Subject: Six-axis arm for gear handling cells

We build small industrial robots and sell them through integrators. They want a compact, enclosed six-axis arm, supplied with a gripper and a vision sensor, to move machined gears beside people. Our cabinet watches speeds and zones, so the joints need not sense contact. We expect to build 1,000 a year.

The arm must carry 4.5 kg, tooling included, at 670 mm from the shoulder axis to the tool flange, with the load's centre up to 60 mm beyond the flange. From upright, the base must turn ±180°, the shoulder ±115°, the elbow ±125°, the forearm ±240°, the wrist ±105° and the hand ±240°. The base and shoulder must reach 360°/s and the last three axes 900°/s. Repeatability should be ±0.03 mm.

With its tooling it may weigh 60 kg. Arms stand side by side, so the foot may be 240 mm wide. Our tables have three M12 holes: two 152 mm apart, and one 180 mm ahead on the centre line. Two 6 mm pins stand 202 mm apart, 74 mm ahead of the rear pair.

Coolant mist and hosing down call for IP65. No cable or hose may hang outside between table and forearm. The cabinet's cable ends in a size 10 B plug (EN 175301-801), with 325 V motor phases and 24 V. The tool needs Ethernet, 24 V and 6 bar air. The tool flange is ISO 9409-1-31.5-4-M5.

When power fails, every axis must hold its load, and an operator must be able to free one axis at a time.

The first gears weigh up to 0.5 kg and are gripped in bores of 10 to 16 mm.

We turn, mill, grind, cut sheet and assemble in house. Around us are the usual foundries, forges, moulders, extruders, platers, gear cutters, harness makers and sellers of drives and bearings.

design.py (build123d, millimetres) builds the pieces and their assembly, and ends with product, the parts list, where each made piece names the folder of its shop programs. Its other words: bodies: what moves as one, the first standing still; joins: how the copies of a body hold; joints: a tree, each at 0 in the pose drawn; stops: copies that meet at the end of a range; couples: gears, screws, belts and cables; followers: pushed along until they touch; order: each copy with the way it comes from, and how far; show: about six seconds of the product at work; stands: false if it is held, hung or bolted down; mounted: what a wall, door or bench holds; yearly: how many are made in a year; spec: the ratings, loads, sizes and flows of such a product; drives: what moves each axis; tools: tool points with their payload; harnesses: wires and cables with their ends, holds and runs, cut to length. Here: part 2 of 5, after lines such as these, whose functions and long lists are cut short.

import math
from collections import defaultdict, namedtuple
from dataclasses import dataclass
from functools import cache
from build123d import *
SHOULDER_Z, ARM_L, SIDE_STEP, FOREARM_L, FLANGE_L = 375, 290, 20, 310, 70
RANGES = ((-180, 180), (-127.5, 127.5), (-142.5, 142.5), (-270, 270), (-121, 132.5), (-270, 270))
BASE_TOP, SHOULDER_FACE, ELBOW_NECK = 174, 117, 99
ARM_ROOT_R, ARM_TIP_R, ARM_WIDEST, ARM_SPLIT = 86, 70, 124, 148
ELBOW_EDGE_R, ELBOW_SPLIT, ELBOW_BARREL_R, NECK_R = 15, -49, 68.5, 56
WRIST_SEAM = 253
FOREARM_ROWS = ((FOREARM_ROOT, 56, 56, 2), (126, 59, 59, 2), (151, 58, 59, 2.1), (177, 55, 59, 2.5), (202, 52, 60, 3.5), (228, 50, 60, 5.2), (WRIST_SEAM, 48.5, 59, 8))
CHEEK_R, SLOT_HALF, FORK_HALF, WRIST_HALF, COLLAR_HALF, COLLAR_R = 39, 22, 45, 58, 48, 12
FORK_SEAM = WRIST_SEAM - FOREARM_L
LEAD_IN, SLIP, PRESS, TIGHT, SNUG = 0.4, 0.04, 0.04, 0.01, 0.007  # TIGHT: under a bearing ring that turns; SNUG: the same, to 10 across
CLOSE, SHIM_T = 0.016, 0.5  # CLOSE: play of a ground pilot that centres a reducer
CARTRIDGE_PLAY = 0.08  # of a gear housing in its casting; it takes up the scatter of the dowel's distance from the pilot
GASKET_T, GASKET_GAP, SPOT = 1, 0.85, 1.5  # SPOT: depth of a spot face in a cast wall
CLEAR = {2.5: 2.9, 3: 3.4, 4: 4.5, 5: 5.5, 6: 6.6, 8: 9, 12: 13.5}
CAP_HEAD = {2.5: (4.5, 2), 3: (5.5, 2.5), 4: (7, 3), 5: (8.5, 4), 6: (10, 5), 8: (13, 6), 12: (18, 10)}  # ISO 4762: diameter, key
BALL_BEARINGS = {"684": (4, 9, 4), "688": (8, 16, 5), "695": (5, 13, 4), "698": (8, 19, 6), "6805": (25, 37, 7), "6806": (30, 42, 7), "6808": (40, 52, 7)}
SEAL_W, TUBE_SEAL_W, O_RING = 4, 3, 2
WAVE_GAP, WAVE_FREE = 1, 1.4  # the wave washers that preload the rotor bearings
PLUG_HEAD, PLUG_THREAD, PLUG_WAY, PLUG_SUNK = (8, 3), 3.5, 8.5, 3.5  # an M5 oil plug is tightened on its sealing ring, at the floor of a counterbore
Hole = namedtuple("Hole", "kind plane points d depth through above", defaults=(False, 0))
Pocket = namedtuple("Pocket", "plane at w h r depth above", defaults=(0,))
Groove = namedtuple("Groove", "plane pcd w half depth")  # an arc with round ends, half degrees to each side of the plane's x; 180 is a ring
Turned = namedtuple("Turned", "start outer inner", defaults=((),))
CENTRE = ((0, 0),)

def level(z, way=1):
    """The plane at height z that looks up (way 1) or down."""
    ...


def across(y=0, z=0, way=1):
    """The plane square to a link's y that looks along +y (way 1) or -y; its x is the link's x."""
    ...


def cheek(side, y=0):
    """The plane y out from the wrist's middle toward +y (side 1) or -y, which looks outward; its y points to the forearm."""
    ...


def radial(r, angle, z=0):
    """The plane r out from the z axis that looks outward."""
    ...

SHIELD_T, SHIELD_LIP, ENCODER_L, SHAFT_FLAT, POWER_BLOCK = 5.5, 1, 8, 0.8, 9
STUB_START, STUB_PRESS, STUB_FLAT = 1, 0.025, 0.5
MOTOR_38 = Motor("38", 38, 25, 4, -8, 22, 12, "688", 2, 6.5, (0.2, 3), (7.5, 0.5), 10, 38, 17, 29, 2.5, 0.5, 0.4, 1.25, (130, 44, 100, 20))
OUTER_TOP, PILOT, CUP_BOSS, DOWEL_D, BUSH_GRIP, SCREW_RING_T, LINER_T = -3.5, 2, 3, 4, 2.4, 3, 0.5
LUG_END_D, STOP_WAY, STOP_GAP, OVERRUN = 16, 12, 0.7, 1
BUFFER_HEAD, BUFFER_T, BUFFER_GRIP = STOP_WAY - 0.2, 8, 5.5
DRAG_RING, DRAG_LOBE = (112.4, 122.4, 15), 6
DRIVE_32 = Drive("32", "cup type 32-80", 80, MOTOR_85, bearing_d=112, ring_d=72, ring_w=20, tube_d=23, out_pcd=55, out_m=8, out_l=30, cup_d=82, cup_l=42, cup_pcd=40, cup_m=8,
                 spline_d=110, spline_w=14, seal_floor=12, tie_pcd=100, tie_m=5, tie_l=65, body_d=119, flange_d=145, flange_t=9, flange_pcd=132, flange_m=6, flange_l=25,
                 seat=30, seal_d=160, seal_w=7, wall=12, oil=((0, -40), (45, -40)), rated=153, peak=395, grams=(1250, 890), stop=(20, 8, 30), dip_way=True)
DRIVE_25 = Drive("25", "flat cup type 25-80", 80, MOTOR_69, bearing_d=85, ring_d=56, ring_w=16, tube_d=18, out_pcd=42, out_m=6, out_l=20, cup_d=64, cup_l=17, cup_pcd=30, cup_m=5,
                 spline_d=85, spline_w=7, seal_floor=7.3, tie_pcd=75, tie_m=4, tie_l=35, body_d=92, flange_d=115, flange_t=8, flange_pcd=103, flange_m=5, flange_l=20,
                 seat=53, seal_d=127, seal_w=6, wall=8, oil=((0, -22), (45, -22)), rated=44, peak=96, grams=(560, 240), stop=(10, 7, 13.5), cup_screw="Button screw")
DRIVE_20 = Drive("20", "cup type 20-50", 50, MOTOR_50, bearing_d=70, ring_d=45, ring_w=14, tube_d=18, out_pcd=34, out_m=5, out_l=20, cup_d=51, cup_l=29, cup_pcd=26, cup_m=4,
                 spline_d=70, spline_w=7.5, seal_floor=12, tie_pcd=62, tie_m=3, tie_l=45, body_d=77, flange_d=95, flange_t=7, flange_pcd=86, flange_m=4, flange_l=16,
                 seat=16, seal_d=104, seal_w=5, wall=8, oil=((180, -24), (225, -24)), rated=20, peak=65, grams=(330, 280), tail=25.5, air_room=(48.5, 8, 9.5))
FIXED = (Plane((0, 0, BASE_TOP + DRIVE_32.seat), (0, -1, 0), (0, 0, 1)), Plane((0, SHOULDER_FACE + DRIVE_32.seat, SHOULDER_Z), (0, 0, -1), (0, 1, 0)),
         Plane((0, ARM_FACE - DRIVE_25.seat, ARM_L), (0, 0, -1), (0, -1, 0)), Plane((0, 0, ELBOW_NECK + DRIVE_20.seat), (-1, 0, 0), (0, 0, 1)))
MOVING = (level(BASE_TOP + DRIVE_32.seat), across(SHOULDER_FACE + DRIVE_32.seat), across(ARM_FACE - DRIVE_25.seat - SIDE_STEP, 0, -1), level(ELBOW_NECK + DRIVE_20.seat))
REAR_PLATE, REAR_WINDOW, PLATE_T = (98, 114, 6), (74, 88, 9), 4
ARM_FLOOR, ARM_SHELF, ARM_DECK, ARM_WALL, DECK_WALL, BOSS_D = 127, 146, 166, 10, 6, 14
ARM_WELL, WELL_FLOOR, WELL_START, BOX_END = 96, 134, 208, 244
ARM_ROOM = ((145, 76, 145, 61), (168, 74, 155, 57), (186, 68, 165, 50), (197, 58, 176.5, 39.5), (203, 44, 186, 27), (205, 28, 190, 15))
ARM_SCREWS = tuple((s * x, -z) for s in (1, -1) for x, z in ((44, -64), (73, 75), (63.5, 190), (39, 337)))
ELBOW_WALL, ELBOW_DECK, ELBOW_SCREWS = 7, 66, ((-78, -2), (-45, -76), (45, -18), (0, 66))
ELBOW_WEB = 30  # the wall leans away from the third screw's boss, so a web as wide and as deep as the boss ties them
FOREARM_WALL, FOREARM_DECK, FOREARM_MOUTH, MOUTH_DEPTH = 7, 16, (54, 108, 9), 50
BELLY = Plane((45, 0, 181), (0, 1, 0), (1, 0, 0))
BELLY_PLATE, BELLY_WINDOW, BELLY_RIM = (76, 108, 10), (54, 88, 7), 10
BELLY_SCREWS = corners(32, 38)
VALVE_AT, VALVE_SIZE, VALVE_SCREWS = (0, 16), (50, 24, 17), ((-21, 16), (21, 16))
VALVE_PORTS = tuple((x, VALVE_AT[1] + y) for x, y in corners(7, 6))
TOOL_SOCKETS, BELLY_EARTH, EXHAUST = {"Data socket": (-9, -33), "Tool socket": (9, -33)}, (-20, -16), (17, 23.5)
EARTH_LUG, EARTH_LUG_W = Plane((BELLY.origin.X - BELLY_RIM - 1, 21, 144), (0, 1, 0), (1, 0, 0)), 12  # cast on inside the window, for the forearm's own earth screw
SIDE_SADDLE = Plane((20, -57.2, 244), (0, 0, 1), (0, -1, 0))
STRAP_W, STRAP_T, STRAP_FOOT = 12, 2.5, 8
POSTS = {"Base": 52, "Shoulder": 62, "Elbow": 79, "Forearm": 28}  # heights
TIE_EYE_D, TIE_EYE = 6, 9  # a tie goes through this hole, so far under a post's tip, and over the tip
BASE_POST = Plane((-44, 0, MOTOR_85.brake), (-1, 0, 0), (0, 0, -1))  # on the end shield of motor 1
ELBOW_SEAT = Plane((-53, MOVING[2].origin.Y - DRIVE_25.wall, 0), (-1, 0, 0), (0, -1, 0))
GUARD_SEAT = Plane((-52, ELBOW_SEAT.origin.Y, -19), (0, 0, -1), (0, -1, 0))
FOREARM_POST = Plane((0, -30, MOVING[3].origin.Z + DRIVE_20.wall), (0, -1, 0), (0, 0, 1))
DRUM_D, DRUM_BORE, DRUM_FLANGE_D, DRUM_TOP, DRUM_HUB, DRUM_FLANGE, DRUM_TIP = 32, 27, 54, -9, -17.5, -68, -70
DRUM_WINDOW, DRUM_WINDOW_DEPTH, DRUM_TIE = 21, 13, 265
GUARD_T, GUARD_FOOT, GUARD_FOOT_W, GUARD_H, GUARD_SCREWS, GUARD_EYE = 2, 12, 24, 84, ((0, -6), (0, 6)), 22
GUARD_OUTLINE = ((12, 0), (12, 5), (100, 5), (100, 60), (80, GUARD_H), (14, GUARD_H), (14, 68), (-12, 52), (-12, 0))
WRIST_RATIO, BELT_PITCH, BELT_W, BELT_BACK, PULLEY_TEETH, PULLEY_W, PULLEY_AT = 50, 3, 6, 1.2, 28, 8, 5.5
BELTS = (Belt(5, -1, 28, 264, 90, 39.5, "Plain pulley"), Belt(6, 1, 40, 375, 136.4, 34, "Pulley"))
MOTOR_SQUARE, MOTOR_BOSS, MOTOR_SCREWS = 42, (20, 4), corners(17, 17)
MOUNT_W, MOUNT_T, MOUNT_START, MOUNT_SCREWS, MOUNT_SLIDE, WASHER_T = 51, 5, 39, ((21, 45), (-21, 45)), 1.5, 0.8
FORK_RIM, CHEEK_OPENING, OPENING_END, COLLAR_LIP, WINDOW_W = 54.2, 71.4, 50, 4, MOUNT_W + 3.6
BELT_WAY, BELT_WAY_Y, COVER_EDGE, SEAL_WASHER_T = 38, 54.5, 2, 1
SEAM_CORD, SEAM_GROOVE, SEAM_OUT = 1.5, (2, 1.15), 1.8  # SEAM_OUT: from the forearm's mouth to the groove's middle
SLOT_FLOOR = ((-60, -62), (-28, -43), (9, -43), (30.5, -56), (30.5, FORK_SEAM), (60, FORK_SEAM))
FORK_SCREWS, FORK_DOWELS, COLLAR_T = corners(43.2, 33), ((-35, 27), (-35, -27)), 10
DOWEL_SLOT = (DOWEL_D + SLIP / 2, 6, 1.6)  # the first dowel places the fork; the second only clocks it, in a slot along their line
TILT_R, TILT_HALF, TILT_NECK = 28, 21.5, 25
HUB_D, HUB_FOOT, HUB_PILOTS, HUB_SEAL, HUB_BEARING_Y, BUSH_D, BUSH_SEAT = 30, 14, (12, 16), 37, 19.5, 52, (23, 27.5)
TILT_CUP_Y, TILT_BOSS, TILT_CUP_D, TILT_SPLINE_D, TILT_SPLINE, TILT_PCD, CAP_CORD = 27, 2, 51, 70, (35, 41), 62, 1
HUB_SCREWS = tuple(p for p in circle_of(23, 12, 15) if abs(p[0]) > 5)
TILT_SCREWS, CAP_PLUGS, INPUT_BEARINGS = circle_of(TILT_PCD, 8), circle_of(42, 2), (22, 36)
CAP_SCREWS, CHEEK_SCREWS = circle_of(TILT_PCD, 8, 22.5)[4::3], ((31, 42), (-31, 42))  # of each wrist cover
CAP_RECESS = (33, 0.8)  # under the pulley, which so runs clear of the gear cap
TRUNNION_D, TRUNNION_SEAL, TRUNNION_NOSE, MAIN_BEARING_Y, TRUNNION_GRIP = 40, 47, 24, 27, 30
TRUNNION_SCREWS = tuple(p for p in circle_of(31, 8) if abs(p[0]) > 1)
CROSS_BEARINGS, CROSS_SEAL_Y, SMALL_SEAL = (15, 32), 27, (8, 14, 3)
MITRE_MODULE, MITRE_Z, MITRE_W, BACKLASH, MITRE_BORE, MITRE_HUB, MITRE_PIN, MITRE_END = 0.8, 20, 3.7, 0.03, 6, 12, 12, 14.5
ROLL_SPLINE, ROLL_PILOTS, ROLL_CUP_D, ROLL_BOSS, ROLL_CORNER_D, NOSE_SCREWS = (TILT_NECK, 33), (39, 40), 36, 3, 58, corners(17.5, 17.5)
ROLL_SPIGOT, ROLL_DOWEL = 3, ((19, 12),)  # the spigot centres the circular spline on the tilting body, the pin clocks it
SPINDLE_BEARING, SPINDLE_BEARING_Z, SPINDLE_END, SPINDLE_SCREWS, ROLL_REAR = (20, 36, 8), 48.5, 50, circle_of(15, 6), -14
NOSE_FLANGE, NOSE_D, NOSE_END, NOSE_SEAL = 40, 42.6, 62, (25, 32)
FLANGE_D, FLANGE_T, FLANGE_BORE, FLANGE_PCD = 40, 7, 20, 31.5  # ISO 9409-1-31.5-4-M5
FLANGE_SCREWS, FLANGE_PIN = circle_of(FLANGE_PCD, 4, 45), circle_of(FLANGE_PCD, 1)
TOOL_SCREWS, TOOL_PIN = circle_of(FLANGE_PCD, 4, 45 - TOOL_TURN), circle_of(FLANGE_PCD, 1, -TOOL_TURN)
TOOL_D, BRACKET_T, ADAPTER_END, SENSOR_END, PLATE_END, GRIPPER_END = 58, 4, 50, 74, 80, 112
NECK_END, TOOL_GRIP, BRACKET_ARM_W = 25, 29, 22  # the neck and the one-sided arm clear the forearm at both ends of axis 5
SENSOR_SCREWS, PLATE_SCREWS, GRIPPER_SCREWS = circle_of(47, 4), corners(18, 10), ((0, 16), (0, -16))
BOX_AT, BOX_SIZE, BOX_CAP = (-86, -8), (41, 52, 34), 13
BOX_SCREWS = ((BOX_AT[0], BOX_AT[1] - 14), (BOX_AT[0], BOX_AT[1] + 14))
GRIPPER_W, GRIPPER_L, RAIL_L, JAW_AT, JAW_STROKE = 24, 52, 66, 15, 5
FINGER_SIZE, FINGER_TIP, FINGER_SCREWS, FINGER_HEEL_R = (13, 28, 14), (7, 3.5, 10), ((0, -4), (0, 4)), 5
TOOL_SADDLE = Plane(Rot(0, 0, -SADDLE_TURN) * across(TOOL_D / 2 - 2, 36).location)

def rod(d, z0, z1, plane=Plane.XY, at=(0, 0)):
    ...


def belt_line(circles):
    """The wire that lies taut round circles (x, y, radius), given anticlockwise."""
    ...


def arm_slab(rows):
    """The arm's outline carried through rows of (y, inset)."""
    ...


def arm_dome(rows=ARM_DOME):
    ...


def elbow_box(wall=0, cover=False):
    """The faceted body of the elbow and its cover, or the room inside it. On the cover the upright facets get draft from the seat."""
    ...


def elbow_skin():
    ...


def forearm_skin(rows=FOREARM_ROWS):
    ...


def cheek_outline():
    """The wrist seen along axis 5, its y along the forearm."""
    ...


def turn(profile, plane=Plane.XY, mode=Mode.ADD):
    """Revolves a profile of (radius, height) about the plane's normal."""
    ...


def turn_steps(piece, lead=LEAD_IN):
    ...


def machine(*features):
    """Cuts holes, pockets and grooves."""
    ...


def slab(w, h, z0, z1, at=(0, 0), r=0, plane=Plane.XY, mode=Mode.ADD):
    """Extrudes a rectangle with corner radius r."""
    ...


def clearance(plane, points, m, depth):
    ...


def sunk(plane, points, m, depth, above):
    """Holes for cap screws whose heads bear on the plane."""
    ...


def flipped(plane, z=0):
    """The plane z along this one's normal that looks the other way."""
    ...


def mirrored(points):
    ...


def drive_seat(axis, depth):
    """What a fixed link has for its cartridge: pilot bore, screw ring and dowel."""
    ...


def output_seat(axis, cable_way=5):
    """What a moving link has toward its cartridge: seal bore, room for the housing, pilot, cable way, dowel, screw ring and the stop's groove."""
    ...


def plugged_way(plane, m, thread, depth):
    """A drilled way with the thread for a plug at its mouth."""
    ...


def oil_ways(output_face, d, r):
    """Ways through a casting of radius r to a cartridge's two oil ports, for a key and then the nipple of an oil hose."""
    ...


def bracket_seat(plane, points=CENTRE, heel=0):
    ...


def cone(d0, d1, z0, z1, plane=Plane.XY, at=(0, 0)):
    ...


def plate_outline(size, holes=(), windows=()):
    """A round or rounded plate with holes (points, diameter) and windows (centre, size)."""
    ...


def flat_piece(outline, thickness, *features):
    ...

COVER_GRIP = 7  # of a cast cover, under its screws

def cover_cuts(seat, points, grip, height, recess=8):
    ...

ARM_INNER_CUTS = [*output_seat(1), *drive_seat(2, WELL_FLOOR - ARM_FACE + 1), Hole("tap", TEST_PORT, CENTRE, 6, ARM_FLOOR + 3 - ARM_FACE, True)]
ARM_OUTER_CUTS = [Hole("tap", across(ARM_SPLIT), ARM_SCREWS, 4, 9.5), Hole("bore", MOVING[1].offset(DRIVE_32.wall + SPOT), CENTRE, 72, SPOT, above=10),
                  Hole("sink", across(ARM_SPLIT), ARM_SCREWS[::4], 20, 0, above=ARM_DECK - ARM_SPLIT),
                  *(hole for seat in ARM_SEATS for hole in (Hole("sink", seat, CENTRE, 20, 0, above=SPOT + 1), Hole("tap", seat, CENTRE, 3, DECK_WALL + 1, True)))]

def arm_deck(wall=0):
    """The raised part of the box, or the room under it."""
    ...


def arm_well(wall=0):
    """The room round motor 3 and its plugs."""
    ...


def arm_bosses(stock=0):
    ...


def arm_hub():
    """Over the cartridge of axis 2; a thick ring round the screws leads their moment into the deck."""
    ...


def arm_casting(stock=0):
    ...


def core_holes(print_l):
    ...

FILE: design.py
@cache
def arm_room(print_l=1):
    """The inside of the box, with the holes in the deck through which its core is held and shaken out."""
    with BuildPart() as room:
        under = ARM_SHELF - DECK_WALL
        add(arm_slab(((ARM_FLOOR, ARM_WALL + 3), (ARM_FLOOR + 3, ARM_WALL), (under - 3, ARM_WALL), (under, ARM_WALL + 3))))
        add(arm_deck(DECK_WALL))
        split(bisect_by=level(BOX_END), keep=Keep.BOTTOM)
        add([arm_hub(), cone(160, 158, ARM_SHELF, ARM_DECK, across()), arm_well(DECK_WALL + 1), *arm_bosses()], mode=Mode.SUBTRACT)
        add(core_holes(print_l))
    return room.part


def make_upper_arm():
    with BuildPart() as arm:
        add(arm_casting())
        add(arm_room(), mode=Mode.SUBTRACT)
        machine(*ARM_INNER_CUTS, *ARM_OUTER_CUTS)
    return arm.part


# The three deepest pairs of counterbores are opened out where they leave the steep side
ARM_COVER_CUTS = [*(Hole("sink", across(y), ARM_SCREWS[k::4], 12, 0, above=32) for k, y in enumerate((177, 166, 167))), *cover_cuts(across(ARM_SPLIT), ARM_SCREWS, COVER_GRIP, 52)]


@cache
def arm_cover_room():
    with BuildPart() as room:
        add(arm_dome(ARM_ROOM))
        add([cone(BOSS_D + 1, BOSS_D + 6, ARM_SPLIT - 4, ARM_SPLIT + 60, across(), at) for at in ARM_SCREWS], mode=Mode.SUBTRACT)
    return room.part


def make_arm_cover():
    with BuildPart() as cover:
        add(arm_dome())
        add(arm_cover_room(), mode=Mode.SUBTRACT)
        machine(*ARM_COVER_CUTS)
    return cover.part


def make_arm_gasket():
    line = lambda inset: Face(belt_line([(0, 0, ARM_ROOT_R - inset), (0, -ARM_L, ARM_TIP_R - inset)]))
    with BuildSketch() as outline:
        add(line(2))
        add(line(ARM_WALL), mode=Mode.SUBTRACT)
        with Locations(*ARM_SCREWS):
            Circle(BOSS_D / 2 - 1)
            Circle(CLEAR[4] / 2, mode=Mode.SUBTRACT)
    return flat_piece(outline.sketch, GASKET_T)


# ================================================================ elbow
ELBOW_RIM = across(ELBOW_SPLIT, 0, -1)
ELBOW_HUB = MOVING[2].offset(DRIVE_25.wall + SPOT)
ELBOW_BARREL_CUTS = output_seat(2)
ELBOW_NECK_CUTS = [*drive_seat(3, 1 - DRIVE_20.skirt - DRIVE_20.seat), Hole("bore", FIXED[3].offset(DRIVE_20.skirt - 1), CENTRE, DRIVE_20.spline_d + 6, 22)]
ELBOW_RIM_CUTS = [Hole("tap", ELBOW_RIM, ELBOW_SCREWS, 4, 9.5), Hole("bore", ELBOW_HUB, CENTRE, 54, SPOT)]
ELBOW_BRACKET_CUTS = [*bracket_seat(ELBOW_SEAT), *bracket_seat(GUARD_SEAT, GUARD_SCREWS, 3.3)]
ELBOW_COVER_CUTS = cover_cuts(ELBOW_RIM, ELBOW_SCREWS, 3, 34, 12)
# The ways to the ports of axis 3 line up with them when that axis stands at 90 degrees
ELBOW_OIL_WAYS = [*oil_ways(MOVING[2], DRIVE_25, ELBOW_BARREL_R), *oil_ways(FIXED[3], DRIVE_20, NECK_R + 1)]
EYE_SEAT = Plane((0, 68, 2 - ELBOW_BARREL_R), (1, 0, 0), (0, 0, -1))  # for a lifting eye DIN 580 M8, 140 kg; on top when the arm is folded
ELBOW_EYE_CUTS = [Hole("sink", EYE_SEAT, CENTRE, 21, 0, above=12), Hole("tap", EYE_SEAT, CENTRE, 8, 19, True)]


@cache
def elbow_hollow(cover=False):
    with BuildPart() as room:
        add(elbow_box(ELBOW_WALL, cover))
        x, z = webbed = ELBOW_SCREWS[2]
        add([cone(BOSS_D + 4, BOSS_D + 8, -16, 40, ELBOW_RIM, at) for at in ELBOW_SCREWS if at != webbed], mode=Mode.SUBTRACT)
        with BuildSketch(ELBOW_RIM.offset(-16)):
            with Locations((x + ELBOW_WEB / 2, z)):
                SlotCenterToCenter(ELBOW_WEB, BOSS_D + 4)
        extrude(amount=40, taper=-2, mode=Mode.SUBTRACT)
    return room.part


@cache
def elbow_room():
    with BuildPart() as room:
        add(elbow_hollow())
        split(bisect_by=ELBOW_HUB)
        add(rod(92, ELBOW_DECK, ELBOW_NECK), mode=Mode.SUBTRACT)
    return room.part


def make_elbow():
    with BuildPart() as elbow:
        add(elbow_skin())
        add(elbow_room(), mode=Mode.SUBTRACT)
        machine(*ELBOW_BARREL_CUTS, *ELBOW_NECK_CUTS, *ELBOW_RIM_CUTS, *ELBOW_BRACKET_CUTS, *ELBOW_OIL_WAYS, *ELBOW_EYE_CUTS)
    return elbow.part


def make_elbow_cover():
    with BuildPart() as cover:
        add(elbow_box(cover=True))
        add(elbow_hollow(cover=True), mode=Mode.SUBTRACT)
        split(bisect_by=ELBOW_RIM)
        machine(*ELBOW_COVER_CUTS)
    return cover.part


def elbow_rim(solid):
    """The section of a body at the elbow cover's seat, laid flat."""
    return ELBOW_RIM.to_local_coords(solid.intersect(Face.make_rect(400, 400, ELBOW_RIM)).faces()[0])


def make_elbow_gasket():
    outside, inside = elbow_rim(elbow_box(0.4)), elbow_rim(elbow_hollow())
    with BuildSketch() as outline:
        add(outside)
        add(inside, mode=Mode.SUBTRACT)
        with Locations(*ELBOW_SCREWS):
            Circle(CLEAR[4] / 2, mode=Mode.SUBTRACT)
    return flat_piece(outline.sketch, GASKET_T)


# ================================================================ forearm
FOREARM_HUB = MOVING[3].offset(DRIVE_20.wall)
FOREARM_ROOT_CUTS = [*output_seat(3), Hole("tap", flipped(FOREARM_POST, -DRIVE_20.wall - PILOT), CENTRE, 4, DRIVE_20.wall + PILOT + SPOT, True)]
FOREARM_END_CUTS = [Pocket(level(WRIST_SEAM), (0, 0), *FOREARM_MOUTH, MOUTH_DEPTH), Hole("sink", FOREARM_HUB, CENTRE, 46, 0, above=SPOT + 1), bracket_seat(FOREARM_POST)[0],
                    Hole("tap", level(WRIST_SEAM), FORK_SCREWS, 4, 11.2), Hole("ream", level(WRIST_SEAM), FORK_DOWELS, DOWEL_D, 5)]
FOREARM_BELLY_CUTS = [Pocket(BELLY, (0, 0), BELLY_PLATE[0] + 30, BELLY_PLATE[1] + 2, 11, 0, 16), Pocket(BELLY, (0, 0), *BELLY_WINDOW, BELLY_RIM + 1), Hole("tap", BELLY, BELLY_SCREWS, 4, 6.3),
                      Hole("tap", EARTH_LUG, CENTRE, 4, 6.3)]
FOREARM_SIDE_CUTS = [Hole("sink", SIDE_SADDLE, CENTRE, 12, 0, above=3), Hole("tap", SIDE_SADDLE, CENTRE, 3, 7, True)]
# Room for the flange at the end of axis 5's longer swing
FOREARM_SCOOP = Hole("bore", flipped(Plane(Pos(0, 0, FOREARM_L) * Rot(0, RANGES[4][1], 0)), 56), CENTRE, FLANGE_D + 2, 36)
BELLY_TAPS = [Hole("tap", level(PLATE_T), tuple(TOOL_SOCKETS.values()), 12, PLATE_T, True), Hole("tap", level(PLATE_T), (BELLY_EARTH,), 4, PLATE_T, True)]
VALVE_WAYS = [(VALVE_SCREWS, CLEAR[4]), (VALVE_PORTS, 8.5), ((EXHAUST,), 5.5)]


@cache
def forearm_room():
    with BuildPart() as room:
        add(forearm_skin(tuple((z, a - FOREARM_WALL, b - FOREARM_WALL, n) for z, a, b, n in FOREARM_ROWS)))
        slab(200, 200, FOREARM_HUB.origin.Z + SPOT, WRIST_SEAM - FOREARM_DECK, (BELLY.origin.X - BELLY_RIM - 100, 0), mode=Mode.INTERSECT)
        slab(EARTH_LUG_W, 40, -11, 2, (0, EARTH_LUG_W / 2 - 20), 5, EARTH_LUG, Mode.SUBTRACT)
    return room.part


def make_forearm():
    with BuildPart() as forearm:
        add(forearm_skin())
        add(forearm_room(), mode=Mode.SUBTRACT)
        machine(*FOREARM_ROOT_CUTS, *FOREARM_END_CUTS, *FOREARM_BELLY_CUTS, *FOREARM_SIDE_CUTS, FOREARM_SCOOP)
        (w, h, r), (width, depth) = seam_line(), SEAM_GROOVE
        with BuildSketch(level(WRIST_SEAM)):
            RectangleRounded(w + width, h + width, r + width / 2)
            RectangleRounded(w - width, h - width, r - width / 2, mode=Mode.SUBTRACT)
        extrude(amount=-depth, mode=Mode.SUBTRACT)
    return forearm.part


def forearm_plate_outline():
    return plate_outline(BELLY_PLATE, [(BELLY_SCREWS, CLEAR[4]), *VALVE_WAYS])


def make_forearm_plate():
    return flat_piece(forearm_plate_outline(), PLATE_T, *BELLY_TAPS)


def make_forearm_gasket():
    w, h, r = BELLY_WINDOW
    return flat_piece(plate_outline(BELLY_PLATE, [(BELLY_SCREWS, CLEAR[4])], [((0, 0), (w - 1, h, r))]), GASKET_T)


def make_valve_gasket():
    with BuildSketch() as outline:
        with Locations(VALVE_AT):
            RectangleRounded(VALVE_SIZE[0] + 1, VALVE_SIZE[1] + 2, 6)
        for points, d in VALVE_WAYS:
            with Locations(*points):
                Circle(d / 2, mode=Mode.SUBTRACT)
    return flat_piece(outline.sketch, GASKET_T)


# ================================================================ harness brackets
STRAP_HOLE = clearance(level(STRAP_T), CENTRE, 4, STRAP_T)


def strap(*points):
    """A bent steel strap along a centre line of (x, z), with a screw hole at the origin."""
    with BuildPart() as bracket:
        with BuildSketch(Plane.XZ):
            with BuildLine():
                FilletPolyline(*points, radius=1.5 * STRAP_T)
            trace(line_width=STRAP_T)
        extrude(amount=STRAP_W / 2, both=True)
        machine(STRAP_HOLE)
    return bracket.part


def make_harness_post(link):
    with BuildPart() as post:
        add(strap((-STRAP_W / 2, STRAP_T / 2), (STRAP_FOOT, STRAP_T / 2), (STRAP_FOOT, POSTS[link])))
        machine(Hole("drill", radial(STRAP_FOOT + STRAP_T / 2, 0, POSTS[link] - TIE_EYE), CENTRE, TIE_EYE_D, STRAP_T, True))
    return post.part


GUARD_HOLES = clearance(level(GUARD_T), GUARD_SCREWS, 4, GUARD_T)


def guard_outline():
    """The guard's upright, with a slot that passes over the drum and an eye for the tie."""
    drum = GUARD_SEAT.to_local_coords(Vector())
    with BuildSketch() as outline:
        Polygon(*GUARD_OUTLINE, align=None)
        with Locations((drum.Y, 0)):
            SlotCenterToCenter(2 * drum.Z, DRUM_D + 4, 90, mode=Mode.SUBTRACT)
        fillet([v for v in outline.vertices() if v.Y > 10 and abs(v.X - drum.Y) > DRUM_D / 2 + 3 or v.Y < 10 < v.X - GUARD_FOOT_W / 2], 5)
        with Locations((GUARD_EYE, GUARD_H - TIE_EYE)):
            Circle(TIE_EYE_D / 2, mode=Mode.SUBTRACT)
    return outline.sketch


def make_coil_guard():
    with BuildPart() as guard:
        with BuildSketch(Plane.XZ):
            with BuildLine():
                FilletPolyline((-STRAP_W / 2, GUARD_T / 2), (GUARD_FOOT, GUARD_T / 2), (GUARD_FOOT, GUARD_H), radius=1.5 * GUARD_T)
            trace(line_width=GUARD_T)
        extrude(amount=120, both=True)
        with BuildSketch(Plane.YZ):
            add(guard_outline())
        extrude(amount=2 * GUARD_FOOT, both=True, mode=Mode.INTERSECT)
        machine(GUARD_HOLES)
    return guard.part


DRUM = Turned(DRUM_TIP, ((DRUM_FLANGE_D, DRUM_FLANGE), (DRUM_D, DRUM_TOP)), ((DRUM_BORE, DRUM_HUB), (DRIVE_20.track_d + SLIP, DRUM_TOP)))
DRUM_CUT = Pocket(radial(DRUM_D / 2, 0, DRUM_FLANGE + 0.5 + DRUM_WINDOW / 2), (0, 0), DRUM_D + 14, DRUM_WINDOW, 6.5, DRUM_WINDOW_DEPTH)
DRUM_SCREW = radial(DRIVE_20.track_d / 2 + 6, 0, (DRUM_TOP + DRUM_HUB) / 2)
DRUM_HOLES = [Hole("tap", radial(DRUM_D / 2, 0, DRUM_SCREW.origin.Z), CENTRE, 4, (DRUM_D - DRIVE_20.tube_d) / 2 + 0.5, True),
              Hole("drill", radial(DRUM_D / 2, DRUM_TIE, DRUM_FLANGE + TIE_EYE), CENTRE, TIE_EYE_D, (DRUM_D - DRUM_BORE) / 2 + 0.5, True)]


def make_harness_drum():
    return turned_piece(DRUM, DRUM_CUT, *DRUM_HOLES)


# ================================================================ cartridges
def turned_piece(steps, *features, lead=LEAD_IN):
    with BuildPart() as piece:
        turn_steps(steps, lead)
        machine(*features)
    return piece.part


def gear_housing_steps(d):
    """A housing with a stop is turned with a ring on its flange, of which the mill leaves the lug."""
    top = d.housing_top
    outer = [(d.body_d - CARTRIDGE_PLAY, -d.seat), (d.flange_d, d.flange_t - d.seat)]
    inner = [(d.spline_d, d.motor_z + d.spline_w), (d.cup_d + 4, d.outer_end), (d.bearing_d, top)]
    if not d.stop:
        outer.append((d.body_d, top))
    elif d.lug_top < top:
        outer += [(d.flange_d - 2, d.lug_top), (d.body_d - 1, top)]
    else:
        outer.append((d.flange_d - 2, d.lug_top))
        inner.append((d.body_d + 5, d.lug_top))
    return Turned(d.skirt, tuple(outer), tuple(inner))


def oil_ports(d):
    """Counterbore and thread of each. Lying, the first drains and the second gives the level; axis 4 is filled with both turned up.

    Upright, the first gives the level, and the oil is drawn off through the second.
    """
    ports = []
    for (angle, z), dips in zip(d.oil, (False, d.dip_way)):
        sunk_by = PLUG_SUNK if z < -d.seat else SPOT
        seat, wall = radial(d.body_d / 2 - sunk_by, angle, z), (d.body_d - d.cup_d - 3) / 2 - sunk_by
        ports += [Hole("sink", seat, CENTRE, PLUG_WAY, 0, above=sunk_by), Hole("tap", seat, CENTRE, 5, PLUG_THREAD + 1.5 if dips else wall, True)]
    return ports


def gear_housing_cuts(d):
    flange = level(d.flange_t - d.seat)
    lug = [Groove(level(d.lug_top), d.stop_pcd, LUG_END_D, 180 - d.lug_half, d.lug_top - flange.origin.Z)] if d.stop else []
    return [*lug, clearance(level(d.outer_end), d.tie_points + d.dip_points, d.tie_m, d.outer_end - d.motor_z - d.spline_w), clearance(flange, d.flange_points, d.flange_m, d.flange_t),
            Hole("ream", flange, d.flange_dowel, DOWEL_D, d.flange_t, True)]


def make_gear_housing(d):
    return turned_piece(gear_housing_steps(d), *gear_housing_cuts(d), *oil_ports(d))


BUFFER_CUTS = sunk(level(BUFFER_GRIP), CENTRE, 3, BUFFER_GRIP, BUFFER_T - BUFFER_GRIP)


def buffer_outline(d):
    _, width, length = d.stop
    with BuildSketch() as outline:
        Circle(BUFFER_HEAD / 2)
        with Locations((length / 2, 0)):
            SlotCenterToCenter(length, width)
        fillet([v for v in outline.vertices() if 0 < v.X < BUFFER_HEAD / 2], 4.5)
    return outline.sketch


def make_stop_buffer(d):
    return flat_piece(buffer_outline(d), BUFFER_T, *BUFFER_CUTS)


def drag_ring_outline(stock=0):
    with BuildSketch() as outline:
        Circle(DRAG_RING[1] / 2)
        SlotArc(Edge.make_circle(DRIVE_32.stop_pcd / 2, start_angle=-DRAG_LOBE, end_angle=DRAG_LOBE), LUG_END_D)
        Circle((DRIVE_32.stop_pcd + STOP_WAY - 1) / 2, mode=Mode.INTERSECT)
        Circle(DRAG_RING[0] / 2 - stock, mode=Mode.SUBTRACT)
    return outline.sketch


def make_drag_ring():
    return flat_piece(drag_ring_outline(), DRAG_RING[2])


def screw_ring_outline(d):
    """The steel ring that spreads the output screws' load over the casting."""
    return plate_outline(d.out_pcd + CAP_HEAD[d.out_m][0] + 1, [(CENTRE, d.tube_d + 5), (d.out_points, CLEAR[d.out_m])])


def make_screw_ring(d):
    return flat_piece(screw_ring_outline(d), SCREW_RING_T)


def motor_housing_steps(d):
    m = d.motor
    floor = m.bearing_top - m.bearing_w
    return Turned(m.shield - PILOT, ((d.spline_d - CLOSE, -1.3 * O_RING), (d.spline_d - 1.6 * O_RING, 0)),
                  ((d.shield_d, m.shield), (m.stator_d, m.stack_top), (m.stator_d - 2, floor), (m.bearing_d, m.bearing_top + WAVE_GAP), (m.seal_d, 0)))


def socket_notch(m, top, reach):
    return Pocket(level(top, -1), ((m.stator_d / 2 + reach) / 2, 0), reach - m.stator_d / 2 + 14, POWER_BLOCK + 1, 4.5, m.power_socket[2] + POWER_BLOCK / 2 + 0.5 - top)


def motor_housing_cuts(d):
    m = d.motor
    air = [Groove(level(0), *d.air_room[:2], 180, d.air_room[2])] if d.air_room else []
    return [Hole("tap", level(m.shield, -1), d.shield_points, 3, 7.5), socket_notch(m, m.shield - PILOT, d.spline_d / 2),
            Hole("tap", level(0), d.tie_points, d.tie_m, d.tie_l + d.motor_z - OUTER_TOP + d.tie_m + 1), *air]


def winding_groove(m):
    """Inner and outer diameter and floor of the groove in which the end turns lie round the front bearing, if they reach so far."""
    floor = m.stack_top + m.winding + 1
    return (m.bearing_d + 5, m.stator_d - 2, floor) if floor > m.bearing_top - m.bearing_w else None


def make_motor_housing(d):
    with BuildPart() as housing:
        turn_steps(motor_housing_steps(d))
        if groove := winding_groove(d.motor):
            inner, outer, floor = groove
            turn(((inner / 2, floor), (outer / 2, floor), (outer / 2, d.motor.stack_top), (inner / 2, d.motor.stack_top)), mode=Mode.SUBTRACT)
        machine(*motor_housing_cuts(d))
    return housing.part


def end_shield_steps(d):
    m = d.motor
    return Turned(m.brake, ((d.shield_d - d.slip, m.shield), (m.bearing_d + 4, m.shield_top)), ((m.bearing_d, m.shield_top - SHIELD_LIP), (m.bearing_d - 3.5, m.shield_top)))


def end_shield_cuts(d):
    m, back = d.motor, level(d.motor.brake, -1)
    post = [Hole("tap", BASE_POST, CENTRE, 4, SHIELD_T, True)] * (d is DRIVE_32)
    return [clearance(back, d.shield_points, 3, m.shield - m.brake), Hole("tap", back, m.brake_points, m.brake_m, m.shield + PILOT - m.brake, True),
            Hole("tap", back, (d.earth_point,), 3, m.shield - m.brake, True), *post]


def make_end_shield(d):
    return turned_piece(end_shield_steps(d), *end_shield_cuts(d))


def shaft_middle(m, shoulder):
    """A rotor shaft from its rear end to its front bearing."""
    return ((m.hub_d, m.brake), (m.seat_d, m.rear_bearing + m.bearing_w), (shoulder, m.stack_end), (m.rotor_bore - SLIP, m.stack_top),
            (m.collar_d, m.bearing_top - m.bearing_w - 0.6), (shoulder, m.bearing_top - m.bearing_w))


def rotor_shaft_steps(d):
    m, front = d.motor, d.seal_floor - 0.2
    return Turned(m.back + 1, (*shaft_middle(m, m.journal + 3.5), (m.seat_d, STUB_START), (m.stub_d + STUB_PRESS, front)), ((d.tube_d + 1, front),))


def flat_on(d, depth, z0, z1):
    return Pocket(Plane((d / 2, 0, (z0 + z1) / 2), (0, 0, 1), (1, 0, 0)), (0, 0), z1 - z0, 14, 0, depth)


def shaft_flat(m, z0, z1):
    return flat_on(m.hub_d, SHAFT_FLAT, z0, z1)


def rotor_shaft_cuts(d):
    return [shaft_flat(d.motor, d.motor.back, d.motor.brake), flat_on(d.motor.stub_d, STUB_FLAT, STUB_START, d.seal_floor)]


def grooved_shaft(m, steps, cuts):
    with BuildPart() as shaft:
        turn_steps(steps)
        tube(m.journal + 1, m.groove[0], m.rear_bearing - m.groove[1], m.rear_bearing, mode=Mode.SUBTRACT)
        machine(*cuts)
    return shaft.part


def make_rotor_shaft(d):
    return grooved_shaft(d.motor, rotor_shaft_steps(d), rotor_shaft_cuts(d))


def cable_tube_steps(d):
    """Its second step, ground with the seat in the output ring, is the pilot that centres the flexspline."""
    return Turned(d.back - d.tail, ((d.track_d, -d.ring_w - CUP_BOSS), (d.tube_d - CLOSE, 0.5 - d.ring_w), (d.tube_d + PRESS, 0), (d.tube_d + 3, 3), (d.track_d, d.tube_top)),
                  ((d.tube_bore, d.tube_top),))


def make_cable_tube(d):
    return turned_piece(cable_tube_steps(d))


# ================================================================ wrist
FINE_LEAD = 0.25

COVER_SCREWS = (*CAP_SCREWS, *CHEEK_SCREWS)


def long_pocket(plane, start, end, width, r, depth, way=1):
    """A pocket that runs toward the forearm; start and end are measured from axis 5."""
    return Pocket(plane, (0, way * (start + end) / 2), width, end - start, r, depth)


def fork_side_cuts(belt):
    at = lambda y: cheek(belt.side, y)
    step = lambda kind, d, top, floor: Hole(kind, at(top), CENTRE, d, top - floor)
    opening = [step("bore", CHEEK_OPENING, FORK_RIM, FORK_HALF), long_pocket(at(FORK_RIM), -6.5, OPENING_END, CHEEK_OPENING, 6.5, FORK_RIM - FORK_HALF)]
    mount = [long_pocket(at(FORK_HALF), MOUNT_START - MOUNT_SLIDE - 0.2, OPENING_END, WINDOW_W, 4.2, FORK_HALF - belt.plate), Hole("tap", at(belt.plate), MOUNT_SCREWS, 4, 7.5)]
    if belt.side > 0:
        return [*opening, step("bore", 56, FORK_HALF, MAIN_BEARING_Y + 7), step("seat", BALL_BEARINGS["6808"][1], MAIN_BEARING_Y + 7, MAIN_BEARING_Y),
                step("seat", TRUNNION_SEAL, MAIN_BEARING_Y, SLOT_HALF - 0.5), long_pocket(at(FORK_HALF), 0, OPENING_END, BELT_WAY, 4.5, FORK_HALF - belt.pulley + 1),
                Hole("tap", at(FORK_HALF), COVER_SCREWS, 3, 8.5), *mount]
    return [*opening, step("seat", TILT_SPLINE_D, FORK_HALF, TILT_SPLINE[0]), step("bore", TILT_CUP_D + 3, TILT_SPLINE[0], BUSH_SEAT[1]), step("seat", BUSH_D, *BUSH_SEAT[::-1]),
            step("bore", BUSH_D - 6, BUSH_SEAT[0], SLOT_HALF - 0.5), Hole("tap", at(TILT_SPLINE[0]), TILT_SCREWS, 3, 7), Hole("tap", at(FORK_HALF), CHEEK_SCREWS, 3, 8.5), *mount]


FORK_SIDE_CUTS = [cut for belt in BELTS for cut in fork_side_cuts(belt)]
FORK_BACK = level(FORK_SEAM, -1)
FORK_WINDOWS = [Pocket(FORK_BACK, (0, -belt.side * (belt.plate + h / 2)), w, h, r, 4.5 - FORK_SEAM - OPENING_END)
                for belt in BELTS for w, h, r in ((BELT_WAY + 3, PULLEY_AT + PULLEY_W - 0.2, 3.1), (WINDOW_W, MOUNT_T + 0.5, 2.1))]
FORK_BACK_CUTS = [Hole("ream", FORK_BACK, FORK_DOWELS[:1], DOWEL_D, 5.5), Pocket(FORK_BACK, FORK_DOWELS[1], *DOWEL_SLOT, 5.5), clearance(FORK_BACK, FORK_SCREWS, 4, COLLAR_T)]
FORK_FRONT_CUTS = [Hole("sink", level(FORK_SEAM + COLLAR_T), FORK_SCREWS, 8, 0, above=30)]


def make_wrist_fork():
    with BuildPart() as fork:
        extrude(Plane.XZ * cheek_outline(), WRIST_HALF, both=True)
        slab(2 * COLLAR_HALF, 2 * WRIST_HALF, FORK_SEAM, CHEEK_R + 1, r=COLLAR_R, mode=Mode.INTERSECT)
        for s in (1, -1):
            slab(2 * COLLAR_HALF, 10, FORK_SEAM + COLLAR_LIP, CHEEK_R + 1, (0, s * (FORK_RIM + 5)), mode=Mode.SUBTRACT)
        with BuildSketch(Plane.XZ):
            Polygon(*SLOT_FLOOR, (60, 50), (-60, 50), align=None)
        extrude(amount=SLOT_HALF, both=True, mode=Mode.SUBTRACT)
        machine(*FORK_SIDE_CUTS, *FORK_WINDOWS, *FORK_BACK_CUTS, *FORK_FRONT_CUTS)
    return fork.part


def cover_line(out):
    """The outline that lies so far outside a cheek's opening; its y points away from the forearm."""
    r, end = CHEEK_OPENING / 2 + out, -OPENING_END - min(out, 2.7)
    with BuildSketch() as outline:
        with BuildLine():
            ThreePointArc((r, 0), (0, r), (-r, 0))
            FilletPolyline((-r, 0), (-r, end), (r, end), (r, 0), radius=6.5)
        make_face()
    return outline.sketch


# A cover's body goes into the opening and stands on its floor, which limits the squeeze of the gasket under its flange
COVER_INSIDE, WRIST_GRIP, COVER_FLANGE, COVER_PLAY = flipped(cheek(1, FORK_HALF)), 7.5, FORK_RIM + GASKET_GAP - FORK_HALF, 0.2
RIM_W = CHEEK_R - CHEEK_OPENING / 2
WRIST_COVER_INNER_CUTS = [long_pocket(COVER_INSIDE, -BELT_WAY / 2, OPENING_END + 12, BELT_WAY, 11, BELT_WAY_Y - FORK_HALF, -1), Hole("sink", COVER_INSIDE, TILT_SCREWS, 6.5, 3.5),
                          Hole("sink", COVER_INSIDE, mirrored(MOUNT_SCREWS), 12, 5), Hole("sink", COVER_INSIDE, CAP_PLUGS, 10, PLUG_SUNK),
                          clearance(COVER_INSIDE, mirrored(COVER_SCREWS), 3, WRIST_GRIP)]
WRIST_COVER_OUTER_CUTS = [Hole("sink", cheek(1, FORK_HALF + WRIST_GRIP), COVER_SCREWS, 6, 0, above=WRIST_HALF - FORK_HALF - WRIST_GRIP + 0.5)]


def make_wrist_cover():
    with BuildPart() as cover:
        extrude(COVER_INSIDE.offset(-COVER_FLANGE) * cover_line(RIM_W), WRIST_HALF - FORK_HALF - COVER_FLANGE, dir=(0, 1, 0))
        fillet(cover.edges().group_by(Axis.Y)[-1], COVER_EDGE)
        extrude(COVER_INSIDE * cover_line(-COVER_PLAY), COVER_FLANGE, dir=(0, 1, 0))
        machine(*WRIST_COVER_INNER_CUTS, *WRIST_COVER_OUTER_CUTS)
    return cover.part


def make_wrist_gasket():
    return flat_piece(cover_line(RIM_W) - cover_line(0), GASKET_T)


def seam_line():
    """The middle of the O-ring's groove round the forearm's mouth."""
    w, h, r = FOREARM_MOUTH
    return w + 2 * SEAM_OUT, h + 2 * SEAM_OUT, r + SEAM_OUT


def motor_plate_outline(belt):
    end = belt.centres + MOTOR_SQUARE / 2
    with BuildSketch() as outline:
        with Locations((0, (MOUNT_START + end) / 2)):
            RectangleRounded(MOUNT_W, end - MOUNT_START, 5)
        with Locations(*MOUNT_SCREWS):
            SlotCenterToCenter(2 * MOUNT_SLIDE, CLEAR[4], rotation=90, mode=Mode.SUBTRACT)
    return outline.sketch


def motor_plate_holes(belt):
    return [Hole("ream", level(MOUNT_T), (belt.motor_at,), MOTOR_BOSS[0], MOUNT_T, True), Hole("tap", level(MOUNT_T), tuple((x, y + belt.centres) for x, y in MOTOR_SCREWS), 3, MOUNT_T, True)]


def make_motor_plate(belt):
    return flat_piece(motor_plate_outline(belt), MOUNT_T, *motor_plate_holes(belt))


def tilt_outline(stock=0):
    lean = math.atan2(TILT_NECK, TILT_HALF) - math.acos(TILT_R / math.hypot(TILT_NECK, TILT_HALF))
    x, z = TILT_R * math.cos(lean), TILT_R * math.sin(lean)
    with BuildSketch() as outline:
        with BuildLine():
            ThreePointArc((-x, z), (0, -TILT_R), (x, z))
            Polyline((x, z), *((s * (TILT_HALF - stock * math.tan(lean)), TILT_NECK + stock) for s in (1, -1)), (-x, z))
        make_face()
    return outline.sketch


# The bush of axis 5 reaches into the tilting body, so that bearing and reducer fit inside the cheek
BEARING_BUSH = Turned(HUB_FOOT + 0.5, ((HUB_SEAL + 4, HUB_BEARING_Y - 1.5), (BUSH_D - 7, BUSH_SEAT[0]), (BUSH_D + 1.5 * PRESS, BUSH_SEAT[1])),
                      ((HUB_SEAL, HUB_BEARING_Y), (BALL_BEARINGS["6806"][1], BUSH_SEAT[1])))
TILT_SIDE_CUTS = [Hole("bore", cheek(-1, TILT_HALF), CENTRE, BUSH_D - 6, 4), Hole("bore", cheek(-1, TILT_HALF - 4), CENTRE, HUB_SEAL + 5, TILT_HALF - 4 - HUB_FOOT),
                  Hole("seat", cheek(-1, HUB_FOOT), CENTRE, HUB_PILOTS[0], PILOT + 0.3), Hole("tap", cheek(-1, HUB_FOOT), HUB_SCREWS, 3, 5.8),
                  Hole("seat", cheek(1, TILT_HALF), CENTRE, TRUNNION_D, PILOT), Hole("bore", cheek(1, TILT_HALF - PILOT), CENTRE, TRUNNION_NOSE + 1, TILT_HALF - PILOT - MITRE_END),
                  Hole("bore", cheek(1, MITRE_END), CENTRE, 19, MITRE_END - 3), Hole("tap", cheek(1, TILT_HALF - PILOT), TRUNNION_SCREWS, 3, 6.5)]
TILT_FRONT_CUTS = [Hole("bore", level(TILT_NECK + ROLL_SPIGOT), CENTRE, 18, TILT_NECK + ROLL_SPIGOT - 4 - ROLL_REAR), Hole("seat", level(ROLL_REAR + 4), CENTRE, 13, 4 + SHIM_T),
                   Hole("tap", level(TILT_NECK), NOSE_SCREWS, 3, 5.8), Hole("ream", level(TILT_NECK), ROLL_DOWEL, 2, 5)]
TILT_PLUG_SEATS = {angle: Plane(Rot(0, angle, 0) * Pos(0, 0, TILT_R - PLUG_SUNK)) for angle in (120, -120)}
TILT_OIL_WAYS = [hole for seat in TILT_PLUG_SEATS.values() for hole in (Hole("sink", seat, CENTRE, PLUG_WAY, 0, above=PLUG_SUNK), *plugged_way(seat, 5, 5, TILT_R - PLUG_SUNK - 7))]


def spigot(d, z0, z1):
    turn(((0, z0), (d / 2, z0), (d / 2, z1 - LEAD_IN), (d / 2 - LEAD_IN, z1), (0, z1)))


def make_tilting_body():
    with BuildPart() as body:
        extrude(Plane.XZ * tilt_outline(), TILT_HALF, both=True)
        spigot(ROLL_PILOTS[0] - SLIP / 2, TILT_NECK, TILT_NECK + ROLL_SPIGOT)
        machine(*TILT_FRONT_CUTS, *TILT_SIDE_CUTS, *TILT_OIL_WAYS)
    return body.part


def cross_hole(z):
    return Hole("ream", Plane((MITRE_BORE / 2, 0, z), (0, 0, 1), (1, 0, 0)), CENTRE, 2, MITRE_BORE, True)


HUB_END, TILT_WEB = TILT_CUP_Y + TILT_BOSS, INPUT_BEARINGS[1] - 1  # TILT_WEB: where the wave generator meets its shaft's collar
TILT_HUB = Turned(HUB_FOOT - PILOT, ((HUB_PILOTS[0] - CLOSE, HUB_FOOT), (HUB_D - SLIP, HUB_BEARING_Y - 0.3), (HUB_D + TIGHT, TILT_CUP_Y), (HUB_PILOTS[1] - CLOSE, HUB_END)))
TILT_HUB_CUTS = [Hole("seat", level(HUB_END), CENTRE, 13, HUB_END - INPUT_BEARINGS[0] + SHIM_T), clearance(level(TILT_CUP_Y), HUB_SCREWS, 3, TILT_CUP_Y - HUB_FOOT)]
GEAR_CAP = Turned(INPUT_BEARINGS[1], ((20, TILT_SPLINE[1]), (TILT_SPLINE_D - 1.6 * CAP_CORD, TILT_SPLINE[1] + 1.3 * CAP_CORD), (TILT_SPLINE_D - CLOSE, FORK_HALF)),
                  ((16, TILT_SPLINE[1]), (SMALL_SEAL[1], FORK_HALF - CAP_RECESS[1]), (CAP_RECESS[0], FORK_HALF)))
GEAR_CAP_CUTS = [Hole(kind, level(FORK_HALF), points, d, FORK_HALF - TILT_SPLINE[1], True) for kind, points, d in (("drill", TILT_SCREWS, CLEAR[3]), ("tap", CAP_SCREWS, 3), ("tap", CAP_PLUGS, 5))]
INPUT_SHAFT = Turned(INPUT_BEARINGS[0], ((5 + SNUG, INPUT_BEARINGS[0] + 4), (MOTOR_38.hub_d, TILT_WEB), (10, INPUT_BEARINGS[1]), (8 + SNUG, BELTS[0].pulley), (MOTOR_38.hub_d, BELTS[0].pulley + PULLEY_W)))
INPUT_SHAFT_CUTS = [shaft_flat(MOTOR_38, INPUT_BEARINGS[0] + 4, TILT_WEB), shaft_flat(MOTOR_38, BELTS[0].pulley, BELTS[0].pulley + PULLEY_W)]
TRUNNION_END = CROSS_BEARINGS[1] + 6
TRUNNION = Turned(CROSS_BEARINGS[0], ((TRUNNION_NOSE, TILT_HALF - PILOT), (TRUNNION_D - CLOSE, MAIN_BEARING_Y - 0.5), (TRUNNION_D + TIGHT, MAIN_BEARING_Y + 7), (TRUNNION_D + 3.5, TRUNNION_END)),
                  ((19, CROSS_BEARINGS[0] + 6), (16, CROSS_BEARINGS[0] + 7), (11, CROSS_SEAL_Y), (SMALL_SEAL[1], CROSS_BEARINGS[1] - 1), (16, CROSS_BEARINGS[1]), (19, TRUNNION_END)))
TRUNNION_CUTS = sunk(level(TRUNNION_GRIP), TRUNNION_SCREWS, 3, TRUNNION_GRIP - TILT_HALF + PILOT, TRUNNION_END - TRUNNION_GRIP)
CROSS_SHAFT = Turned(6, ((MITRE_BORE - CLOSE, CROSS_BEARINGS[0] + 0.2), (8 + TIGHT, CROSS_BEARINGS[0] + 6), (8 - SLIP, CROSS_BEARINGS[1]), (8 + TIGHT, TRUNNION_END + SHIM_T),
                         (11, BELTS[1].pulley), (MOTOR_38.hub_d, BELTS[1].pulley + PULLEY_W)))
CROSS_SHAFT_CUTS = [shaft_flat(MOTOR_38, BELTS[1].pulley, BELTS[1].pulley + PULLEY_W), cross_hole(MITRE_PIN)]
ROLL_WEB = TILT_NECK + ROLL_SPIGOT + 0.5
ROLL_SHAFT = Turned(ROLL_REAR, ((5 + SNUG, ROLL_REAR + 4), (MITRE_BORE - CLOSE, MITRE_END), (9, ROLL_WEB), (MOTOR_38.hub_d, ROLL_WEB + 9), (5.2, SPINDLE_END), (4 + SNUG, SPINDLE_END + 4)))
ROLL_SHAFT_CUTS = [shaft_flat(MOTOR_38, ROLL_WEB, ROLL_WEB + 9), cross_hole(MITRE_PIN)]
SPINDLE_SHOULDER = SPINDLE_BEARING_Z + SPINDLE_BEARING[2]
NOSE = Turned(ROLL_SPLINE[1], ((ROLL_CORNER_D, NOSE_FLANGE), (NOSE_D, SPINDLE_BEARING_Z + 2), (FLANGE_D, NOSE_END)),
              ((ROLL_PILOTS[1], SPINDLE_BEARING_Z - 0.5), (SPINDLE_BEARING[1], SPINDLE_SHOULDER + SHIM_T), (NOSE_SEAL[1], NOSE_END)))
NOSE_CUTS = [clearance(level(ROLL_SPLINE[1], -1), NOSE_SCREWS, 3, NOSE_FLANGE - ROLL_SPLINE[1])]
# Through this sleeve the circular spline clamps the roller bearing's outer ring against a shim on the nose's shoulder
CLAMP_SLEEVE = Turned(ROLL_SPLINE[1] + PILOT, ((ROLL_PILOTS[1] - 2 * SLIP, SPINDLE_BEARING_Z - 0.7), (SPINDLE_BEARING[1] - 0.4, SPINDLE_BEARING_Z)),
                      ((ROLL_CUP_D + 1.6, SPINDLE_BEARING_Z - 1.6), (NOSE_SEAL[1], SPINDLE_BEARING_Z)))
# The preloaded roller bearing slides onto the journal, and the flexspline clamps its inner ring against a shim on the shoulder
TOOL_FLANGE = Turned(SPINDLE_END, ((SPINDLE_BEARING[0] - SNUG, SPINDLE_SHOULDER + SHIM_T), (NOSE_SEAL[0], FLANGE_L - FLANGE_T), (FLANGE_D, FLANGE_L)))
TOOL_FLANGE_CUTS = [Hole("seat", level(FLANGE_L), CENTRE, FLANGE_BORE, 4), Hole("tap", level(FLANGE_L), FLANGE_SCREWS, 5, FLANGE_T, True), Hole("ream", level(FLANGE_L), FLANGE_PIN, 5, FLANGE_T, True),
                    Hole("seat", level(SPINDLE_END, -1), CENTRE, 9, 4 + SHIM_T), Hole("tap", level(SPINDLE_END, -1), SPINDLE_SCREWS, 3, 6.5)]


def make_bearing_bush():
    return turned_piece(BEARING_BUSH)


def make_tilt_hub():
    return turned_piece(TILT_HUB, *TILT_HUB_CUTS)


def make_gear_cap():
    return turned_piece(GEAR_CAP, *GEAR_CAP_CUTS, lead=FINE_LEAD)


def make_input_shaft():
    return turned_piece(INPUT_SHAFT, *INPUT_SHAFT_CUTS, lead=FINE_LEAD)


def make_trunnion():
    return turned_piece(TRUNNION, *TRUNNION_CUTS)


def make_cross_shaft():
    return turned_piece(CROSS_SHAFT, *CROSS_SHAFT_CUTS, lead=FINE_LEAD)


def make_roll_shaft():
    return turned_piece(ROLL_SHAFT, *ROLL_SHAFT_CUTS, lead=FINE_LEAD)


def squared_piece(steps, *features):
    """A turned piece whose flange is cut to the tilting body's square."""
    with BuildPart() as piece:
        turn_steps(steps)
        slab(2 * TILT_HALF, 2 * TILT_HALF, steps.start, steps.outer[-1][1], mode=Mode.INTERSECT)
        machine(*features)
    return piece.part


def make_wrist_nose():
    return squared_piece(NOSE, *NOSE_CUTS)


def make_clamp_sleeve():
    return turned_piece(CLAMP_SLEEVE, lead=FINE_LEAD)


def make_tool_flange():
    return turned_piece(TOOL_FLANGE, *TOOL_FLANGE_CUTS)


WRIST_REAR = level(MOTOR_38.shield, -1)
WRIST_FLOOR = MOTOR_38.bearing_top - MOTOR_38.bearing_w
WRIST_HOUSING_CUTS = [Hole("seat", WRIST_REAR, CENTRE, MOTOR_38.stator_d, MOTOR_38.stack_top - MOTOR_38.shield),
                      Hole("bore", level(MOTOR_38.stack_top, -1), CENTRE, MOTOR_38.stator_d - 2, WRIST_FLOOR - MOTOR_38.stack_top),
                      Hole("seat", level(WRIST_FLOOR, -1), CENTRE, MOTOR_38.bearing_d, MOTOR_38.bearing_w + WAVE_GAP), Hole("drill", level(MOTOR_38.bearing_top + WAVE_GAP, -1), CENTRE, MOTOR_38.seal_d, 1, True),
                      socket_notch(MOTOR_38, MOTOR_38.shield, MOTOR_SQUARE / 2), clearance(WRIST_REAR, MOTOR_SCREWS, 3, -MOTOR_38.shield)]
WRIST_BACK = level(MOTOR_38.brake, -1)
WRIST_EARTH = Plane((MOTOR_SQUARE / 2, -10.5, MOTOR_38.shield - SHIELD_T / 2), (0, 0, 1), (1, 0, 0))
WRIST_SHIELD_CUTS = [Hole("seat", WRIST_BACK, CENTRE, MOTOR_38.bearing_d, MOTOR_38.shield_top - SHIELD_LIP - MOTOR_38.brake), Hole("bore", level(MOTOR_38.shield_top - SHIELD_LIP, -1), CENTRE, 13.5, 2),
                     Hole("tap", WRIST_BACK, MOTOR_38.brake_points, MOTOR_38.brake_m, SHIELD_T + PILOT, True), clearance(WRIST_BACK, MOTOR_SCREWS, 3, SHIELD_T), Hole("tap", WRIST_EARTH, CENTRE, 3, 6)]
WRIST_SHAFT = Turned(MOTOR_38.back + 1, (*shaft_middle(MOTOR_38, 10), (MOTOR_38.seat_d, PULLEY_AT), (MOTOR_38.hub_d, PULLEY_AT + PULLEY_W)))
WRIST_SHAFT_CUTS = [shaft_flat(MOTOR_38, MOTOR_38.back, MOTOR_38.brake), shaft_flat(MOTOR_38, PULLEY_AT, PULLEY_AT + PULLEY_W)]


def make_wrist_motor_housing():
    with BuildPart() as housing:
        slab(MOTOR_SQUARE, MOTOR_SQUARE, MOTOR_38.shield, 0, r=4)
        spigot(MOTOR_BOSS[0] - SLIP, 0, MOTOR_BOSS[1])
        machine(*WRIST_HOUSING_CUTS)
    return housing.part


def make_wrist_end_shield():
    with BuildPart() as shield:
        slab(MOTOR_SQUARE, MOTOR_SQUARE, MOTOR_38.brake, MOTOR_38.shield, r=4)
        spigot(MOTOR_38.stator_d - SLIP, MOTOR_38.shield, MOTOR_38.shield_top)
        machine(*WRIST_SHIELD_CUTS)
    return shield.part


def make_wrist_rotor_shaft():
    return grooved_shaft(MOTOR_38, WRIST_SHAFT, WRIST_SHAFT_CUTS)


# ================================================================ tool
TOOL_ADAPTER = Turned(-3, ((FLANGE_BORE - SLIP, BRACKET_T), (FLANGE_D, NECK_END), (TOOL_D, ADAPTER_END)))
TOOL_ADAPTER_CUTS = [*sunk(level(TOOL_GRIP), TOOL_SCREWS, 5, TOOL_GRIP - BRACKET_T, ADAPTER_END - TOOL_GRIP), Hole("tap", level(ADAPTER_END), SENSOR_SCREWS, 4, 8),
                     Hole("ream", level(BRACKET_T, -1), mirrored(TOOL_PIN), 5, 5), Hole("sink", TOOL_SADDLE, CENTRE, 12, 0, above=3), Hole("tap", TOOL_SADDLE, CENTRE, 3, 6)]
GRIPPER_PLATE = Turned(SENSOR_END, ((TOOL_D - 6, PLATE_END),))
GRIPPER_PLATE_CUTS = [*sunk(level(PLATE_END - 3, -1), GRIPPER_SCREWS, 4, 3, 3), clearance(level(SENSOR_END, -1), PLATE_SCREWS, 4, PLATE_END - SENSOR_END)]
BOX_BRACKET_HOLES = [Hole("ream", level(BRACKET_T), CENTRE, FLANGE_BORE, BRACKET_T, True), Hole("ream", level(BRACKET_T), TOOL_PIN, 5, BRACKET_T, True),
                     clearance(level(BRACKET_T), TOOL_SCREWS, 5, BRACKET_T), clearance(level(BRACKET_T), BOX_SCREWS, 4, BRACKET_T)]
FINGER_CUTS = sunk(level(7), FINGER_SCREWS, 3, 7, FINGER_SIZE[2] - 7)
FINGER_Y = 0.25 - JAW_AT  # its inner face


def make_tool_adapter():
    return turned_piece(TOOL_ADAPTER, *TOOL_ADAPTER_CUTS)


def make_gripper_plate():
    return turned_piece(GRIPPER_PLATE, *GRIPPER_PLATE_CUTS)


def box_bracket_outline():
    with BuildSketch() as outline:
        with Locations((BOX_AT[0] / 2, (FLANGE_D - BRACKET_ARM_W) / 2)):
            Rectangle(-BOX_AT[0], BRACKET_ARM_W)
        with Locations(BOX_AT):
            RectangleRounded(24, FLANGE_D - 2 * BOX_AT[1], 6)
        Circle(FLANGE_D / 2)
        fillet([v for v in outline.vertices() if math.isclose(v.Y, FLANGE_D / 2 - BRACKET_ARM_W)], 1.5)
    return outline.sketch


def make_box_bracket():
    return flat_piece(box_bracket_outline(), BRACKET_T, *BOX_BRACKET_HOLES)


def finger_outline():
    w, length, _ = FINGER_SIZE
    with BuildSketch() as outline:
        with Locations((0, FINGER_Y + length / 2)):
            Rectangle(w, length)
        fillet(outline.vertices().group_by(Axis.Y)[0], 2)
        fillet(outline.vertices().group_by(Axis.Y)[-1], FINGER_HEEL_R)
    return outline.sketch


def make_finger():
    h, (tip_w, tip_l, tip_h) = FINGER_SIZE[2], FINGER_TIP
    with BuildPart() as finger:
        extrude(finger_outline(), h)
        slab(tip_w, tip_l, h, h + tip_h, (0, FINGER_Y + tip_l / 2), 1.5)
        machine(*FINGER_CUTS)
    return finger.part
